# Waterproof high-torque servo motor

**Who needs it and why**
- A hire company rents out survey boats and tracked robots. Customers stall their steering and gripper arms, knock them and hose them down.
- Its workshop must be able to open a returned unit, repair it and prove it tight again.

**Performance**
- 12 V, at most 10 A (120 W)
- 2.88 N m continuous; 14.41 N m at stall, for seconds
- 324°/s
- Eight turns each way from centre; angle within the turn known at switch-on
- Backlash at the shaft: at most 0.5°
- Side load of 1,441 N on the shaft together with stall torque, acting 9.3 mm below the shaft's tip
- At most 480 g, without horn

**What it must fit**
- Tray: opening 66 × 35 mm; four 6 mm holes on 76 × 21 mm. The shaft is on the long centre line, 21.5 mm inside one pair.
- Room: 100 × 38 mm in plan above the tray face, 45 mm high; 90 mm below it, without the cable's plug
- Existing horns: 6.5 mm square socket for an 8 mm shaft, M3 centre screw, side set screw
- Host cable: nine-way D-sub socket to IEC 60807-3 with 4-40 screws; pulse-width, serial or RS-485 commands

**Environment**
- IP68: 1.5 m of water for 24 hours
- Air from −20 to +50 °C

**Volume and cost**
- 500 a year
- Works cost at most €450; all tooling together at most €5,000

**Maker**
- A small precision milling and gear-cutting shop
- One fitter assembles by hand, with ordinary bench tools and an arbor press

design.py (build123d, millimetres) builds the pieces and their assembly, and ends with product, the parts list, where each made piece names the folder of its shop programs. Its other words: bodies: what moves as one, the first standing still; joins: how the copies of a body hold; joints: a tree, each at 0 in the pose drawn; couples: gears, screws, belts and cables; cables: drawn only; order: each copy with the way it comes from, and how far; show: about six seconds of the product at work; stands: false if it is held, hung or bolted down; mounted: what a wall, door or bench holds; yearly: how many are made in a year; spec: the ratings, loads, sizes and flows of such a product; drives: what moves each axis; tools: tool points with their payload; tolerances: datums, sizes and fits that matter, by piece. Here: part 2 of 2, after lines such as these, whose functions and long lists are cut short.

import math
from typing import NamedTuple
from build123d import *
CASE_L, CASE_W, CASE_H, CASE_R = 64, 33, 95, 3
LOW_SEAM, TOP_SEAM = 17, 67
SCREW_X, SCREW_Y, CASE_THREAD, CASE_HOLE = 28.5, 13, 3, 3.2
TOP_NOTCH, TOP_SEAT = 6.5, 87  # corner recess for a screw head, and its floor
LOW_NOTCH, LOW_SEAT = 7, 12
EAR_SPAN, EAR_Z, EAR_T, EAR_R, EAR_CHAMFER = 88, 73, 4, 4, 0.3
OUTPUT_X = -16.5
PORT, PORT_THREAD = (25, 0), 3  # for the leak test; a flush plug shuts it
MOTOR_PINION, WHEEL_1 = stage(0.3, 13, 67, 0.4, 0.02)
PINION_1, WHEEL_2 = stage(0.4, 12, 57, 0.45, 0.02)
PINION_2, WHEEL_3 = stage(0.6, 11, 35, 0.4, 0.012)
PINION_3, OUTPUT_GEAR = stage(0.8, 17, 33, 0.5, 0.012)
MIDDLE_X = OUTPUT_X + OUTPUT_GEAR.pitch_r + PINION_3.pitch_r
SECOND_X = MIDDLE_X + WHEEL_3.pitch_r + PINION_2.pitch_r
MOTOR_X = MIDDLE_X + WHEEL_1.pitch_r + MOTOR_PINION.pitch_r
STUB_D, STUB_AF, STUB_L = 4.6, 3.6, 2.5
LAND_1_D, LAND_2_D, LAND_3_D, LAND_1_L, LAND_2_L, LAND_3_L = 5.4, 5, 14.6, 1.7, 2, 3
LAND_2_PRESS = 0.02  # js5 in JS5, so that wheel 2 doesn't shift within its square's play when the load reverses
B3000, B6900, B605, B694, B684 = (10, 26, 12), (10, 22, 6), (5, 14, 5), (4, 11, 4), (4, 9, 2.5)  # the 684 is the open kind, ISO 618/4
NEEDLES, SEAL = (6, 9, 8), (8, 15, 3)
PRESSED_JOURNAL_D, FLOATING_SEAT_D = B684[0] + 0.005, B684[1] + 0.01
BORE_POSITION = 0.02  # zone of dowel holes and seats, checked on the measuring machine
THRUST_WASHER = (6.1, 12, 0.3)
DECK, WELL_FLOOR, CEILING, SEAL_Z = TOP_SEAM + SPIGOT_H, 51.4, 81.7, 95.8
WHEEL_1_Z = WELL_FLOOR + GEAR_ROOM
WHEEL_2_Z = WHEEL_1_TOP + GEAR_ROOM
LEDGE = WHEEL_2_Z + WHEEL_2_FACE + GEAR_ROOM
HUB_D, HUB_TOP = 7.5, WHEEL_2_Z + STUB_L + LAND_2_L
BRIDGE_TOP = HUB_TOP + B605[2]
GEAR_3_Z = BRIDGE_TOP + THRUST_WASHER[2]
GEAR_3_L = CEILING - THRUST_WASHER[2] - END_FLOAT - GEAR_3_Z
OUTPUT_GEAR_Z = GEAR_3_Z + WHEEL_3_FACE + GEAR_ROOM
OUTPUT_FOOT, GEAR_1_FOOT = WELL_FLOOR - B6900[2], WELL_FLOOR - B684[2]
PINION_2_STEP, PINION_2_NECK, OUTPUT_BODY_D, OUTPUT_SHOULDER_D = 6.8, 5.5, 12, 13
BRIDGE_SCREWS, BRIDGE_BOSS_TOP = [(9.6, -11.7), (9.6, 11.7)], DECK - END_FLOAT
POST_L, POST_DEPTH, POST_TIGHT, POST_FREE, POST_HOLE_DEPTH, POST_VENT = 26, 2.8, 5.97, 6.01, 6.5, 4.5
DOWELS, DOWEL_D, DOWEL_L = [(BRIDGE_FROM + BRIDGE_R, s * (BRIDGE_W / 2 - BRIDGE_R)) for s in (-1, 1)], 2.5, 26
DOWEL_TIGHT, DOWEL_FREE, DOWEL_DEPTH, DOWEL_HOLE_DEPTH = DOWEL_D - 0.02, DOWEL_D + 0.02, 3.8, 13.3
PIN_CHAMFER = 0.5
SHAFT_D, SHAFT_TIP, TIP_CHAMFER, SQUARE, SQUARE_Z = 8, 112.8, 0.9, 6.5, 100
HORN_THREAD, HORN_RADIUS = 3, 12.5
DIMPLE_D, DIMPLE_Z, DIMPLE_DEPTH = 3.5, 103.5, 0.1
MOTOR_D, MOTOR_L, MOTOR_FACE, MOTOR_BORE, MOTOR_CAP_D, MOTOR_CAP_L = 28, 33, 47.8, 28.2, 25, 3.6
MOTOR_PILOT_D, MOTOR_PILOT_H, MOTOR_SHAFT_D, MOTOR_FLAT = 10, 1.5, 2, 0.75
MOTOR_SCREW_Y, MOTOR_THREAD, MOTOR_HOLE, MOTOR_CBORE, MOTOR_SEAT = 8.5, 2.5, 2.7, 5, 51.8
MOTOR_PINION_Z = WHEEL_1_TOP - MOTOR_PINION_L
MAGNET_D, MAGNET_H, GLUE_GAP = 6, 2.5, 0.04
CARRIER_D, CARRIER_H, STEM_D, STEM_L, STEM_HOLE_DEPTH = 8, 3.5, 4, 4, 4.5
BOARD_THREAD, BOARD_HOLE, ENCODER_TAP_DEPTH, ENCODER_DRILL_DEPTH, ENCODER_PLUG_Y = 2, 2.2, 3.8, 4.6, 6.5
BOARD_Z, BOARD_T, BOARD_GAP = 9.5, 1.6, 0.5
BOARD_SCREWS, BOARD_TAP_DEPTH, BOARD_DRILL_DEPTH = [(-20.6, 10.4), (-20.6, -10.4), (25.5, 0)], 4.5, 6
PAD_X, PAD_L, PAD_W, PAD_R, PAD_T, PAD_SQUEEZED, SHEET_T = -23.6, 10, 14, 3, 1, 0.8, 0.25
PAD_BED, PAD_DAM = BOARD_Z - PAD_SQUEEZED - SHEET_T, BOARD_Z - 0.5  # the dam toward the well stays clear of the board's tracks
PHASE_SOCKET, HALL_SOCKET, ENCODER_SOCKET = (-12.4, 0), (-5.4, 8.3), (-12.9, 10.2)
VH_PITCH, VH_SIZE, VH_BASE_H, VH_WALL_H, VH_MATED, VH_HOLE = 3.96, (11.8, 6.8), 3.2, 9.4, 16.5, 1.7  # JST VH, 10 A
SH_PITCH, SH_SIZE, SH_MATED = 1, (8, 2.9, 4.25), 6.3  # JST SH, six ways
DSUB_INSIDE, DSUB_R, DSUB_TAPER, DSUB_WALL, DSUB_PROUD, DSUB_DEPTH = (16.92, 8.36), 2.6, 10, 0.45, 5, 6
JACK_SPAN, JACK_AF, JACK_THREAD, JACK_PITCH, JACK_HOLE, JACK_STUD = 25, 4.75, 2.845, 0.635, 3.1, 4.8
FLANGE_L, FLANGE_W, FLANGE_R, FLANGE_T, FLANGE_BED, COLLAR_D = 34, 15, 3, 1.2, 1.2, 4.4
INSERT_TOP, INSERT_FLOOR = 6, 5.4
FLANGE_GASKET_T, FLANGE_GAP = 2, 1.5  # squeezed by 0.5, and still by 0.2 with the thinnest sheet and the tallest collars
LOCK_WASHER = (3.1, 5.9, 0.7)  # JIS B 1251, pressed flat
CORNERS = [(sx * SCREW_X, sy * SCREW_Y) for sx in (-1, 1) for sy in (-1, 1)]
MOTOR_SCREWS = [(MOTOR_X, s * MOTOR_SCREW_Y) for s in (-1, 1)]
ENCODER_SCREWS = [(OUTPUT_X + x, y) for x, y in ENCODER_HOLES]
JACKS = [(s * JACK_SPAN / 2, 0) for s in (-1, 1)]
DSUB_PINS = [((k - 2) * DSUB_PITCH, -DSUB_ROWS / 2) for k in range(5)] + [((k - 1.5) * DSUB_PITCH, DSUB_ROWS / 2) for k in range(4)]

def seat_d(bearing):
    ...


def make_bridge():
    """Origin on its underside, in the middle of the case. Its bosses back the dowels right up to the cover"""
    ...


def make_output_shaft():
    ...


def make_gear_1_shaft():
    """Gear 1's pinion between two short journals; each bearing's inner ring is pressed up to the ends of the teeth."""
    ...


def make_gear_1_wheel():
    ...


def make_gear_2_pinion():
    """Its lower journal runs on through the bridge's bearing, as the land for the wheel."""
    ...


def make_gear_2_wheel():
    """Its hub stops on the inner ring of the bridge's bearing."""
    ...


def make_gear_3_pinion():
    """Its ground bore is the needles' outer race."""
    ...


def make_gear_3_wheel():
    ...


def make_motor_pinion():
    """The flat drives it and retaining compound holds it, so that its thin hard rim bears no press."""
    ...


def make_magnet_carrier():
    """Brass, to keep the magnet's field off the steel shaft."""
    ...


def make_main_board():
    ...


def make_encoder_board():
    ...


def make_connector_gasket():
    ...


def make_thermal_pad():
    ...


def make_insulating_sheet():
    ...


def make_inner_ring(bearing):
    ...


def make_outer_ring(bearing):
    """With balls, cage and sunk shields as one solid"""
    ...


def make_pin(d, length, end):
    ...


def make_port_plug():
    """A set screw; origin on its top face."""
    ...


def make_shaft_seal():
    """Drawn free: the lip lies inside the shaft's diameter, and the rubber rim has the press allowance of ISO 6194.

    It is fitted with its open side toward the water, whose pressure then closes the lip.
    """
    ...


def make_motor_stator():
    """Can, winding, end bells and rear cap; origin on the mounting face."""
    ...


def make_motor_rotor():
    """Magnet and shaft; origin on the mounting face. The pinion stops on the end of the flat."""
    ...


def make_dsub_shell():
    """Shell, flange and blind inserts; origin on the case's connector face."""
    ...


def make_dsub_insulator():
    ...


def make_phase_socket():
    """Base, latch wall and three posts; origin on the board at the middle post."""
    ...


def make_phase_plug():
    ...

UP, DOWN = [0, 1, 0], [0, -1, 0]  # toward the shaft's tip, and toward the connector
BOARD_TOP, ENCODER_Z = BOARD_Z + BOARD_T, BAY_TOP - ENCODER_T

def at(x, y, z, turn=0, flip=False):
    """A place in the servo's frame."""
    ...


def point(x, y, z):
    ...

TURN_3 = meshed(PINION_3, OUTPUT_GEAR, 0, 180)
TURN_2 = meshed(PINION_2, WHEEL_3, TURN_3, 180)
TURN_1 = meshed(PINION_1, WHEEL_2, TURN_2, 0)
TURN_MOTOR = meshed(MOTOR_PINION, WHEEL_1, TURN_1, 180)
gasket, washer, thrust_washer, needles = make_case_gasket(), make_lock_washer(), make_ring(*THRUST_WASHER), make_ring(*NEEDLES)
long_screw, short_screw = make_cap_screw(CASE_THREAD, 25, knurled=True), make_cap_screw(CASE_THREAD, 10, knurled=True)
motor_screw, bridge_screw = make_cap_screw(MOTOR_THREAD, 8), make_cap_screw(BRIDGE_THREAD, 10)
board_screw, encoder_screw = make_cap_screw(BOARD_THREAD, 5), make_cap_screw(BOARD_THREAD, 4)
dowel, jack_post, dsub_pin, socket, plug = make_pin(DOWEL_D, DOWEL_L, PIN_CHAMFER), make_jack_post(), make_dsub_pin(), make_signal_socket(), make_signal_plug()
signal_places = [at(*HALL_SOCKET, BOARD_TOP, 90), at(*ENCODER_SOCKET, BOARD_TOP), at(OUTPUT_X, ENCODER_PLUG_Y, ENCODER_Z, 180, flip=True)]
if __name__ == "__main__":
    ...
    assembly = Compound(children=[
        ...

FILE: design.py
        *[at(0, 0, seam) * gasket for seam in (TOP_SEAM, LOW_SEAM)],  # Case gasket
        *[at(x, y, TOP_SEAT + LOCK_WASHER[2]) * long_screw for x, y in CORNERS],  # Top screw
        *[at(x, y, LOW_SEAT - LOCK_WASHER[2], flip=True) * short_screw for x, y in CORNERS],  # Base screw
        *[at(x, y, z, 180 * (x > 0)) * washer for z in (TOP_SEAT, LOW_SEAT - LOCK_WASHER[2]) for x, y in CORNERS],  # Lock washer
        at(*PORT, CASE_H) * make_port_plug(),  # Port plug-1
        *[at(x, y, LEDGE - DOWEL_DEPTH) * dowel for x, y in DOWELS],  # Dowel
        at(0, 0, LEDGE) * make_bridge(),  # Bridge-1
        *[at(x, y, BRIDGE_TOP) * bridge_screw for x, y in BRIDGE_SCREWS],  # Bridge screw
        at(MIDDLE_X, 0, BRIDGE_TOP - POST_DEPTH) * make_pin(NEEDLES[0], POST_L, PIN_CHAMFER),  # Post-1
        at(MOTOR_X, 0, MOTOR_FACE) * make_motor_stator(),  # Motor stator-1
        at(MOTOR_X, 0, MOTOR_FACE, TURN_MOTOR) * make_motor_rotor(),  # Motor rotor-1
        at(MOTOR_X, 0, MOTOR_PINION_Z, TURN_MOTOR) * make_motor_pinion(),  # Motor pinion-1
        *[at(x, y, MOTOR_SEAT) * motor_screw for x, y in MOTOR_SCREWS],  # Motor screw
        at(MIDDLE_X, 0, GEAR_1_FOOT, TURN_1) * make_gear_1_shaft(),  # First gear shaft-1
        at(MIDDLE_X, 0, WHEEL_1_Z, TURN_1) * make_gear_1_wheel(),  # First gear wheel-1
        at(MIDDLE_X, 0, GEAR_1_FOOT) * make_inner_ring(B684),  # Middle bearing inner-1
        at(MIDDLE_X, 0, GEAR_1_FOOT) * make_outer_ring(B684),  # Middle bearing outer-1
        at(MIDDLE_X, 0, LEDGE) * make_inner_ring(B684),  # Head bearing inner-1
        at(MIDDLE_X, 0, LEDGE) * make_outer_ring(B684),  # Head bearing outer-1
        at(SECOND_X, 0, WHEEL_2_Z, TURN_2) * make_gear_2_pinion(),  # Second gear pinion-1
        at(SECOND_X, 0, WHEEL_2_Z, TURN_2) * make_gear_2_wheel(),  # Second gear wheel-1
        at(SECOND_X, 0, HUB_TOP) * make_inner_ring(B605),  # Bridge bearing inner-1
        at(SECOND_X, 0, HUB_TOP) * make_outer_ring(B605),  # Bridge bearing outer-1
        at(SECOND_X, 0, CEILING) * make_inner_ring(B694),  # Pinion bearing inner-1
        at(SECOND_X, 0, CEILING) * make_outer_ring(B694),  # Pinion bearing outer-1
        at(MIDDLE_X, 0, GEAR_3_Z + GEAR_3_L, TURN_3, flip=True) * make_gear_3_pinion(),  # Third gear pinion-1
        at(MIDDLE_X, 0, GEAR_3_Z, TURN_3) * make_gear_3_wheel(),  # Third gear wheel-1
        *[at(MIDDLE_X, 0, GEAR_3_Z + GEAR_3_L / 2 + z) * needles for z in (-NEEDLES[2], 0)],  # Needle bearing
        *[at(MIDDLE_X, 0, z) * thrust_washer for z in (BRIDGE_TOP, CEILING - THRUST_WASHER[2])],  # Thrust washer
        at(OUTPUT_X, 0, OUTPUT_FOOT) * make_output_shaft(),  # Output shaft-1
        at(OUTPUT_X, 0, OUTPUT_FOOT) * make_inner_ring(B6900),  # Lower bearing inner-1
        at(OUTPUT_X, 0, OUTPUT_FOOT) * make_outer_ring(B6900),  # Lower bearing outer-1
        at(OUTPUT_X, 0, CEILING) * make_inner_ring(B3000),  # Upper bearing inner-1
        at(OUTPUT_X, 0, CEILING) * make_outer_ring(B3000),  # Upper bearing outer-1
        at(OUTPUT_X, 0, SEAL_Z + SEAL[2], flip=True) * make_shaft_seal(),  # Shaft seal-1
        at(OUTPUT_X, 0, OUTPUT_FOOT - CARRIER_H) * make_magnet_carrier(),  # Magnet carrier-1
        at(OUTPUT_X, 0, OUTPUT_FOOT - CARRIER_H) * make_pin(MAGNET_D, MAGNET_H, 0.15),  # Magnet-1
        at(OUTPUT_X, 0, ENCODER_Z) * make_encoder_board(),  # Encoder board-1
        *[at(x, y, ENCODER_Z, flip=True) * encoder_screw for x, y in ENCODER_SCREWS],  # Encoder screw
        at(0, 0, BOARD_Z) * make_main_board(),  # Main board-1
        *[at(x, y, BOARD_TOP) * board_screw for x, y in BOARD_SCREWS],  # Board screw
        at(PAD_X, 0, PAD_BED) * make_insulating_sheet(),  # Insulating sheet-1
        at(PAD_X, 0, PAD_BED + SHEET_T) * make_thermal_pad(),  # Thermal pad-1
        at(0, 0, 0) * make_dsub_shell(),  # Connector shell-1
        at(0, 0, 0) * make_dsub_insulator(),  # Connector insulator-1
        *[at(x, y, 0) * dsub_pin for x, y in DSUB_PINS],  # Connector pin
        at(0, 0, FLANGE_BED + (FLANGE_GAP - FLANGE_GASKET_T) / 2) * make_connector_gasket(),  # Connector gasket-1
        *[at(x, y, 0) * jack_post for x, y in JACKS],  # Jack post
        at(*PHASE_SOCKET, BOARD_TOP, -90) * make_phase_socket(),  # Phase socket-1
        at(*PHASE_SOCKET, BOARD_TOP, -90) * make_phase_plug(),  # Phase plug-1
        *[place * socket for place in signal_places],  # Signal socket
        *[place * plug for place in signal_places],  # Signal plug
    ])


def copies(name, *numbers):
    return [f"{name}-{n}" for n in numbers]


def put(names, way, travel):
    return {"put": names if isinstance(names, list) else [names], "from": way, "travel": travel}


def group(name, first, *steps):
    return {"group": name, "steps": [{"put": first if isinstance(first, list) else [first]}, *steps]}


def rings(name):
    return [f"{name} bearing inner-1", f"{name} bearing outer-1"]


def lead(d, colour, *corners):
    """A wire on the case along a line of (x, y, z) corners in the servo's frame, each bent to three diameters."""
    corners = [at(*corner).position for corner in corners]
    ways = [(b - a).normalized() for a, b in zip(corners, corners[1:])]
    spots = [(corners[0], ways[0])]
    for corner, before, after in zip(corners[1:], ways, ways[1:]):
        reach = 3 * d * math.tan(math.radians(before.get_angle(after)) / 2)
        spots += [(corner - before * reach, before), (corner + after * reach, after)]
    spots.append((corners[-1], ways[-1]))
    return {"d": d, "finish": f"{colour} plastic", "through": [["case", *[[round(v, 3) for v in vector] for vector in spot]] for spot in spots]}


def motor_lead(d, colour, y, legs, plug_top):
    """Out of the motor's cap, under the partition, and up and down in legs of (x, height at its end), the last into a plug."""
    x, z = MOTOR_X - math.sqrt(MOTOR_CAP_D ** 2 / 4 - y ** 2), MOTOR_FACE - MOTOR_L + MOTOR_CAP_L / 2
    corners = [(x, y, z)]
    for x, end in legs:
        corners, z = [*corners, (x, y, z), (x, y, end)], end
    return lead(d, colour, *corners, (plug_top[0], y, z), (plug_top[0], y, plug_top[1]))


def encoder_lead(colour, offset):
    """Down from the encoder's plug, up along the bay's wall and down into its plug on the main board."""
    (x1, y1), (fold_x, fold_y, dip, crown), z0 = ENCODER_SOCKET, ENCODER_FOLD, ENCODER_Z - SH_MATED
    x0, x1, x = OUTPUT_X + offset, x1 + offset, fold_x + offset
    return lead(SIGNAL_WIRE, colour, (x0, ENCODER_PLUG_Y, z0), (x0, ENCODER_PLUG_Y, z0 - 2), (x, ENCODER_PLUG_Y, dip), (x, fold_y, dip),
                (x1, fold_y, crown), (x1, y1, crown), (x1, y1, BOARD_TOP + SH_MATED))


def female(d, pitch, start, end):
    return {"male": False, "d": d, "pitch": pitch, "from": start, "to": end}


def doweled(origin, face, dowel_d, dowel_z, *seats):
    """The drawing of a piece that sits on a face and the two dowels; seats are (x, diameter, height), each drawn with its fit."""
    local = lambda x, y, z: [round(v, 3) for v in (x, y, z - origin)]
    dowels = [local(x, y, dowel_z) for x, y in DOWELS]
    bores = [*((place, dowel_d) for place in dowels), *((local(x, 0, z), d) for x, d, z in seats)]
    return {"general": "ISO 2768-mK", "datums": [local(*face), *dowels],
            "features": [{"at": place, "d": round(d, 3), "size": "JS7", "position": BORE_POSITION} for place, d in bores]}


def centred(face, d, z, size):
    """The drawing of a piece that a ground diameter centres and a face stops."""
    return {"general": "ISO 2768-mK", "datums": [[round(d / 2, 3), 0, z], [round(v, 3) for v in face]],
            "features": [{"at": [0, 0, z], "d": round(d, 3), "size": size}]}


def hinge(name, x, **more):
    return {"name": name, "type": "hinge", "on": "case", "moves": name, "at": point(x, 0, OUTPUT_GEAR_Z), "axis": UP, **more}


def couple(follows, drive, pinion, wheel, between):
    return {"follows": follows, "drive": drive, "ratio": -wheel.teeth / pinion.teeth, "between": between}


PHASE_WIRE, SIGNAL_WIRE = 1.3, 0.5  # ETFE, 20 and 32 AWG
# The leads are long enough to be plugged with the base lying open beside the body, and fold into the bay as it is shut
PHASE_LEGS, HALL_LEGS, ENCODER_FOLD = [(-3.5, 37), (-28.4, 19), (-20.4, 33)], [(-1.8, 38)], (-18.7, 13.4, 19, 35.5)
PHASE_WAYS = list(zip((-1, 0, 1), ("red", "yellow", "blue")))
SIGNAL_WAYS = [(n - 2.5, colour) for n, colour in enumerate(("red", "black", "yellow", "green", "blue", "white"))]
ANODISED = {"material": "aluminium 6061-T6", "finish": "black anodised"}
GEAR_STEEL = {"material": "case-hardening steel 16MnCr5", "finish": "steel"}
MOTOR = "brushless DC motor 28 x 33, 12 V, 8200 rpm, 10 A stall, Hall sensors, thermistor, 2 mm shaft with a flat"
DSUB = "sealed D-sub DE-9 plug IP68, rear mount, straight PCB tails, 7.5 A contacts"
DOUBLE_ROW, OPEN_684 = "double-row angular contact ball bearing 3000-2RS 10x26x12", "open ball bearing 684 4x9x2.5"
ROLLING = {"material": "bearing steel 100Cr6", "finish": "steel"}
RATED, STALL, SPEED, TURNS = 2.88, 14.41, 324, 8

product = {
    "name": "Waterproof servo actuator",
    "yearly": 500,
    "pieces": {
        "Gear cover": {"folder": "gear_cover", **ANODISED},
        "Middle body": {"folder": "middle_body", **ANODISED},
        "Bottom cover": {"folder": "bottom_cover", **ANODISED},
        "Bridge": {"folder": "bridge", "material": "aluminium 6061-T6", "finish": "aluminium"},
        "Case gasket": {"folder": "case_gasket", "material": "silicone", "finish": "#f0342c rubber"},
        "Output shaft": {"folder": "output_shaft", **GEAR_STEEL, "finish": "dark grey plating"},  # electroless nickel
        "First gear shaft": {"folder": "gear_1_shaft", **GEAR_STEEL},
        "First gear wheel": {"folder": "gear_1_wheel", **GEAR_STEEL},
        "Second gear pinion": {"folder": "gear_2_pinion", **GEAR_STEEL},
        "Second gear wheel": {"folder": "gear_2_wheel", **GEAR_STEEL},
        "Third gear pinion": {"folder": "gear_3_pinion", **GEAR_STEEL},
        "Third gear wheel": {"folder": "gear_3_wheel", **GEAR_STEEL},
        "Motor pinion": {"folder": "motor_pinion", **GEAR_STEEL},
        "Magnet carrier": {"folder": "magnet_carrier", "material": "brass C360", "finish": "brass"},
        "Main board": {"folder": "main_board", "material": "FR4", "finish": "green plastic"},
        "Encoder board": {"folder": "encoder_board", "material": "FR4", "finish": "green plastic"},
        "Connector gasket": {"folder": "connector_gasket", "material": "silicone", "finish": "black rubber"},
        "Thermal pad": {"folder": "thermal_pad", "material": "silicone", "finish": "grey rubber"},  # filled with ceramic to pass heat
        "Insulating sheet": {"folder": "insulating_sheet", "material": "PET", "finish": "white plastic"},
        "Motor stator": {"bought": MOTOR, "material": "steel", "finish": "steel", "grams": 65,
                         "threads": [female(MOTOR_THREAD, 0.45, [0, y, 0], [0, y, -5]) for _, y in MOTOR_SCREWS]},
        "Motor rotor": {"bought": MOTOR, "material": "steel", "finish": "dark grey steel", "grams": 20},
        "Upper bearing inner": {"bought": DOUBLE_ROW, **ROLLING, "grams": 6},
        "Upper bearing outer": {"bought": DOUBLE_ROW, **ROLLING, "grams": 16},
        "Lower bearing inner": {"bought": "BEARING 6900"},
        "Lower bearing outer": {"bought": "BEARING 6900"},
        "Middle bearing inner": {"bought": OPEN_684, **ROLLING, "grams": 0.2},
        "Middle bearing outer": {"bought": OPEN_684, **ROLLING, "grams": 0.4},
        "Head bearing inner": {"bought": OPEN_684, **ROLLING, "grams": 0.2},
        "Head bearing outer": {"bought": OPEN_684, **ROLLING, "grams": 0.4},
        "Pinion bearing inner": {"bought": "ball bearing 694ZZ 4x11x4", **ROLLING, "grams": 0.5},
        "Pinion bearing outer": {"bought": "ball bearing 694ZZ 4x11x4", **ROLLING, "grams": 1.2},
        "Bridge bearing inner": {"bought": "ball bearing 605ZZ 5x14x5", **ROLLING, "grams": 1},
        "Bridge bearing outer": {"bought": "ball bearing 605ZZ 5x14x5", **ROLLING, "grams": 2.5},
        "Needle bearing": {"bought": "needle roller bearing K6x9x8", **ROLLING, "grams": 0.8},
        "Thrust washer": {"bought": "hardened shim washer DIN 988 6x12x0.3", "material": "spring steel", "finish": "steel"},
        "Post": {"bought": "case-hardened ground pin 6 h5 x 26", **GEAR_STEEL},
        "Dowel": {"bought": "hardened dowel pin ISO 8734 2.5 m6 x 26", **ROLLING},
        "Shaft seal": {"bought": "rotary shaft lip seal 8x15x3 NBR", "material": "rubber NBR", "finish": "black rubber", "grams": 0.7},
        "Magnet": {"bought": "diametric NdFeB encoder magnet 6 x 2.5, grade N35H, 120 C", "material": "neodymium", "finish": "nickel", "grams": 0.5},
        "Top screw": {"bought": "ISO4762 M3x25", "material": "stainless steel 304", "finish": "stainless steel"},
        "Base screw": {"bought": "ISO4762 M3x10", "material": "stainless steel 304", "finish": "stainless steel"},
        "Lock washer": {"bought": "split lock washer JIS B 1251 M3", "material": "stainless steel 304", "finish": "stainless steel"},
        "Port plug": {"bought": "ISO4026 M3x4", "material": "stainless steel 304", "finish": "stainless steel"},
        "Motor screw": {"bought": "ISO4762 M2.5x8"},
        "Bridge screw": {"bought": "ISO4762 M2x10"},
        "Encoder screw": {"bought": "ISO4762 M2x4"},
        "Board screw": {"bought": "ISO4762 M2x5"},
        "Connector shell": {"bought": DSUB, "material": "steel", "finish": "nickel", "grams": 6,
                            "threads": [female(JACK_THREAD, JACK_PITCH, [x, y, FLANGE_BED], [x, y, INSERT_FLOOR]) for x, y in JACKS]},
        "Connector insulator": {"bought": DSUB, "material": "PBT-GF30", "finish": "black plastic", "grams": 1.6},
        "Connector pin": {"bought": DSUB, "material": "brass C360", "finish": "gold", "grams": 0.1},
        "Jack post": {"bought": "D-sub jack post 4-40 UNC, 3/16 hexagon x 5", "material": "brass C360", "finish": "nickel", "grams": 0.9,
                      "threads": [{"male": True, "d": JACK_THREAD, "pitch": JACK_PITCH, "from": [0, 0, 0], "to": [0, 0, JACK_STUD]}]},
        "Phase socket": {"bought": "JST B3P-VH header, 10 A", "material": "PA6", "finish": "white plastic", "grams": 0.9},
        "Phase plug": {"bought": "JST VHR-3N plug, 10 A", "material": "PA6", "finish": "white plastic", "grams": 1.2},
        "Signal socket": {"bought": "JST BM06B-SRSS header", "material": "PA6", "finish": "beige plastic", "grams": 0.15},
        "Signal plug": {"bought": "JST SHR-06V plug", "material": "PA6", "finish": "white plastic", "grams": 0.1},
    },
    "bodies": {
        "case": ["Middle body-1"],
        "output": ["Output shaft-1", "Lower bearing inner-1", "Upper bearing inner-1", "Magnet carrier-1", "Magnet-1"],
        # The needle cages run round at about half of gear 3's speed
        "third gear": ["Third gear pinion-1", "Third gear wheel-1", *copies("Needle bearing", 1, 2)],
        "second gear": ["Second gear pinion-1", "Second gear wheel-1", "Bridge bearing inner-1", "Pinion bearing inner-1"],
        "first gear": ["First gear shaft-1", "First gear wheel-1", "Middle bearing inner-1", "Head bearing inner-1"],
        "rotor": ["Motor rotor-1", "Motor pinion-1"],
    },
    "joins": [
        *[[part, "Middle body-1", "press"] for part in ("Dowel-1", "Dowel-2", "Lower bearing outer-1")],
        *[[part, "Bridge-1", "press"] for part in ("Post-1", "Head bearing outer-1", "Bridge bearing outer-1")],
        *[[part, "Gear cover-1", "press"] for part in ("Shaft seal-1", "Upper bearing outer-1", "Pinion bearing outer-1")],
        ["First gear wheel-1", "First gear shaft-1", "press"],
        ["Second gear wheel-1", "Second gear pinion-1", "press"],
        ["Third gear wheel-1", "Third gear pinion-1", "press"],
        *[[f"{name} bearing inner-1", "First gear shaft-1", "press"] for name in ("Middle", "Head")],
        ["Bridge bearing inner-1", "Second gear pinion-1", "press"],
        # The output's inner rings are a push fit on h6 against a shoulder, so that cover and shaft lift off by hand
        *[[f"{name} bearing inner-1", "Output shaft-1", "press"] for name in ("Lower", "Upper")],
        # Removable thread locker on every screw that has no lock washer; it seals the port's plug too
        ["Port plug-1", "Gear cover-1", "glue"],
        *[[screw, "Motor stator-1", "glue"] for screw in copies("Motor screw", 1, 2)],
        *[[screw, "Middle body-1", "glue"] for screw in (*copies("Bridge screw", 1, 2), *copies("Encoder screw", 1, 2))],
        *[[screw, "Bottom cover-1", "glue"] for screw in copies("Board screw", 1, 2, 3)],
        *[[post, "Connector shell-1", "glue"] for post in copies("Jack post", 1, 2)],
        # Retaining compound
        ["Motor pinion-1", "Motor rotor-1", "glue"],
        ["Magnet carrier-1", "Output shaft-1", "glue"],
        ["Magnet-1", "Magnet carrier-1", "glue"],
        *[[pin, "Main board-1", "solder"] for pin in copies("Connector pin", *range(1, 10))],
        *[[part, "Main board-1", "solder"] for part in ("Phase socket-1", *copies("Signal socket", 1, 2))],
        ["Signal socket-3", "Encoder board-1", "solder"],
        # The plugs hold by their contacts' springs, the phase plug by its latch too
        ["Phase plug-1", "Phase socket-1", "press"],
        *[[f"Signal plug-{n}", f"Signal socket-{n}", "press"] for n in (1, 2, 3)],
    ],
    "joints": [
        hinge("output", OUTPUT_X, range=[-360 * TURNS, 360 * TURNS]),  # multi-turn mode; 60 degrees each way as delivered
        hinge("third gear", MIDDLE_X), hinge("second gear", SECOND_X), hinge("first gear", MIDDLE_X), hinge("rotor", MOTOR_X),
    ],
    "couples": [
        couple("third gear", "output", PINION_3, OUTPUT_GEAR, ["Third gear pinion-1", "Output shaft-1"]),
        couple("second gear", "third gear", PINION_2, WHEEL_3, ["Second gear pinion-1", "Third gear wheel-1"]),
        couple("first gear", "second gear", PINION_1, WHEEL_2, ["First gear shaft-1", "Second gear wheel-1"]),
        couple("rotor", "first gear", MOTOR_PINION, WHEEL_1, ["Motor pinion-1", "First gear wheel-1"]),
    ],
    "drives": [{"joint": "output", "by": ["Motor stator-1", "Motor rotor-1"], "rated": RATED, "peak": STALL, "speed": SPEED, "brake": False}],
    "tools": [{"on": "Output shaft-1", "at": point(OUTPUT_X + HORN_RADIUS, 0, SHAFT_TIP - 2), "payload_kg": 23}],
    # 12 V rail: from D-sub pins 1 and 2, back through pins 4, 5 and 9; 2.4 A at rated torque, 10 A stalled.
    #     It feeds the bridge through a 2 milliohm shunt, the three gate drivers and the regulator. The fuse is the host's.
    # 3.3 V rail: from the main board's regulator, 60 mA; controller, transceiver, Hall sensors, thermistor and encoder.
    # Motor: the bridge of three P- and three N-channel MOSFETs, by three phase leads and the 10 A plug J2.
    # Hall sensors and thermistor in the motor: controller inputs, by six wires and plug J3.
    # Encoder: the controller's SPI port, by six wires and plug J4.
    # Command: pulse width or serial on D-sub pin 3, RS-485 on 6 and 7, analogue position on 8
    # It has no brake, fan or stop button: the host cuts the supply.
    "cables": [
        *[motor_lead(PHASE_WIRE, colour, VH_PITCH * k, PHASE_LEGS, (PHASE_SOCKET[0], BOARD_TOP + VH_MATED)) for k, colour in PHASE_WAYS],
        *[motor_lead(SIGNAL_WIRE, colour, HALL_SOCKET[1] + SH_PITCH * k, HALL_LEGS, (HALL_SOCKET[0], BOARD_TOP + SH_MATED)) for k, colour in SIGNAL_WAYS],
        *[encoder_lead(colour, SH_PITCH * k) for k, colour in SIGNAL_WAYS],
    ],
    "order": [
        {"put": ["Middle body-1"]},
        put(rings("Lower"), UP, 30),
        put(copies("Dowel", 1, 2), UP, 20),
        group("motor", ["Motor stator-1", "Motor rotor-1"], put("Motor pinion-1", UP, 10)),
        put("@motor", DOWN, 45),
        put(copies("Motor screw", 1, 2), UP, 30),
        group("gear 1", "First gear shaft-1", put(rings("Head"), UP, 8)),
        # The post goes in last: until then an anvil reaches the end of gear 1's shaft through its hole
        group("bridge", "Bridge-1", put("@gear 1", DOWN, 10), put(rings("Bridge"), UP, 12), put("Second gear pinion-1", UP, 35),
              put("Second gear wheel-1", DOWN, 15), put("First gear wheel-1", DOWN, 12), put(rings("Middle"), DOWN, 8), put("Post-1", UP, 10)),
        put("@bridge", UP, 30),
        put(copies("Bridge screw", 1, 2), UP, 35),
        put("Thrust washer-1", UP, 30),
        group("gear 3", "Third gear pinion-1", put("Third gear wheel-1", DOWN, 10), put("Needle bearing-2", DOWN, 20), put("Needle bearing-1", DOWN, 12)),
        put("@gear 3", UP, 30),
        put("Thrust washer-2", UP, 15),
        group("output gear", "Output shaft-1", put("Magnet carrier-1", DOWN, 10), put("Magnet-1", DOWN, 8)),
        put("@output gear", UP, 50),
        put("Case gasket-1", UP, 50),
        group("top", "Gear cover-1", put("Shaft seal-1", DOWN, 35), put(rings("Upper"), DOWN, 35), put(rings("Pinion"), DOWN, 35)),
        put("@top", UP, 50),  # gears greased, a sleeve over the square to spare the seal's lip
        put(copies("Lock washer", 1, 2, 3, 4), UP, 15),
        put(copies("Top screw", 1, 2, 3, 4), UP, 40),
        group("encoder", "Encoder board-1", put("Signal socket-3", DOWN, 8), put("Signal plug-3", DOWN, 8)),
        put("@encoder", DOWN, 40),
        put(copies("Encoder screw", 1, 2), DOWN, 35),
        group("controller", "Main board-1", put(["Phase socket-1", *copies("Signal socket", 1, 2)], UP, 10),
              put(["Connector shell-1", "Connector insulator-1", *copies("Connector pin", *range(1, 10))], DOWN, 10)),
        group("base", "Bottom cover-1", put(["Insulating sheet-1", "Connector gasket-1"], UP, 20), put("Thermal pad-1", UP, 15), put("@controller", UP, 30),
              put(copies("Jack post", 1, 2), DOWN, 12), put(copies("Board screw", 1, 2, 3), UP, 20), put("Case gasket-2", UP, 15),
              put(["Phase plug-1", *copies("Signal plug", 1, 2)], UP, 15)),
        put("@base", DOWN, 20),  # the three plugs hang on their leads, and go in while the base lies open beside the body
        put(copies("Lock washer", 5, 6, 7, 8), DOWN, 20),
        put(copies("Base screw", 1, 2, 3, 4), DOWN, 30),
        put("Port plug-1", UP, 10),  # after the leak test
    ],
    "show": [
        {"move": {"output": 60}, "seconds": 0.4},
        {"move": {"output": -60}, "seconds": 0.6},
        {"move": {"output": 160}, "seconds": 1.1},
        {"move": {"output": -160}, "seconds": 1.6},
        {"move": {"output": 720}, "seconds": 2.8, "steady": True},
    ],
    "tolerances": {
        "Middle body": doweled(LOW_SEAM, (SCREW_X, SCREW_Y + 2.5, TOP_SEAM), DOWEL_TIGHT, LEDGE - 2, (OUTPUT_X, seat_d(B6900), WELL_FLOOR - 1),
                               (MIDDLE_X, FLOATING_SEAT_D, WELL_FLOOR - 1), (MOTOR_X, MOTOR_PILOT_D, MOTOR_FACE + 1)),
        "Gear cover": doweled(TOP_SEAM, (SCREW_X, SCREW_Y + 2.5, TOP_SEAM), DOWEL_FREE, DECK + 2, (OUTPUT_X, seat_d(B3000), CEILING + 1),
                              (MIDDLE_X, POST_FREE, CEILING + 1), (SECOND_X, seat_d(B694), CEILING + 1)),
        "Bridge": doweled(LEDGE, (0, DOWELS[1][1], LEDGE), DOWEL_FREE, LEDGE + 2, (MIDDLE_X, seat_d(B684), LEDGE + 1),
                          (MIDDLE_X, POST_TIGHT, BRIDGE_TOP - 1), (SECOND_X, seat_d(B605), BRIDGE_TOP - 1)),
        "Second gear pinion": centred((PINION_2_STEP / 2 - 0.2, 0, BRIDGE_TOP - WHEEL_2_Z), LAND_2_D, STUB_L + LAND_2_L / 2, "js5"),
        "Second gear wheel": centred((HUB_D / 2 - 0.7, 0, HUB_TOP - WHEEL_2_Z), LAND_2_D - LAND_2_PRESS, STUB_L + LAND_2_L / 2, "JS5"),
    },
    "stands": False,
    "mounted": ["Gear cover-1"],
    "spec": {
        "size": [EAR_SPAN, SHAFT_TIP + DSUB_PROUD, CASE_W], "grams": 480, "volts": 12, "watts": 120, "ip": 68,
        "loads": [{"joint": "output", "newton_metres": STALL},
                  {"on": "Output shaft-1", "newtons": 1441, "way": [0, 0, -1], "at": point(OUTPUT_X, 0, DIMPLE_Z)}],
    },
}
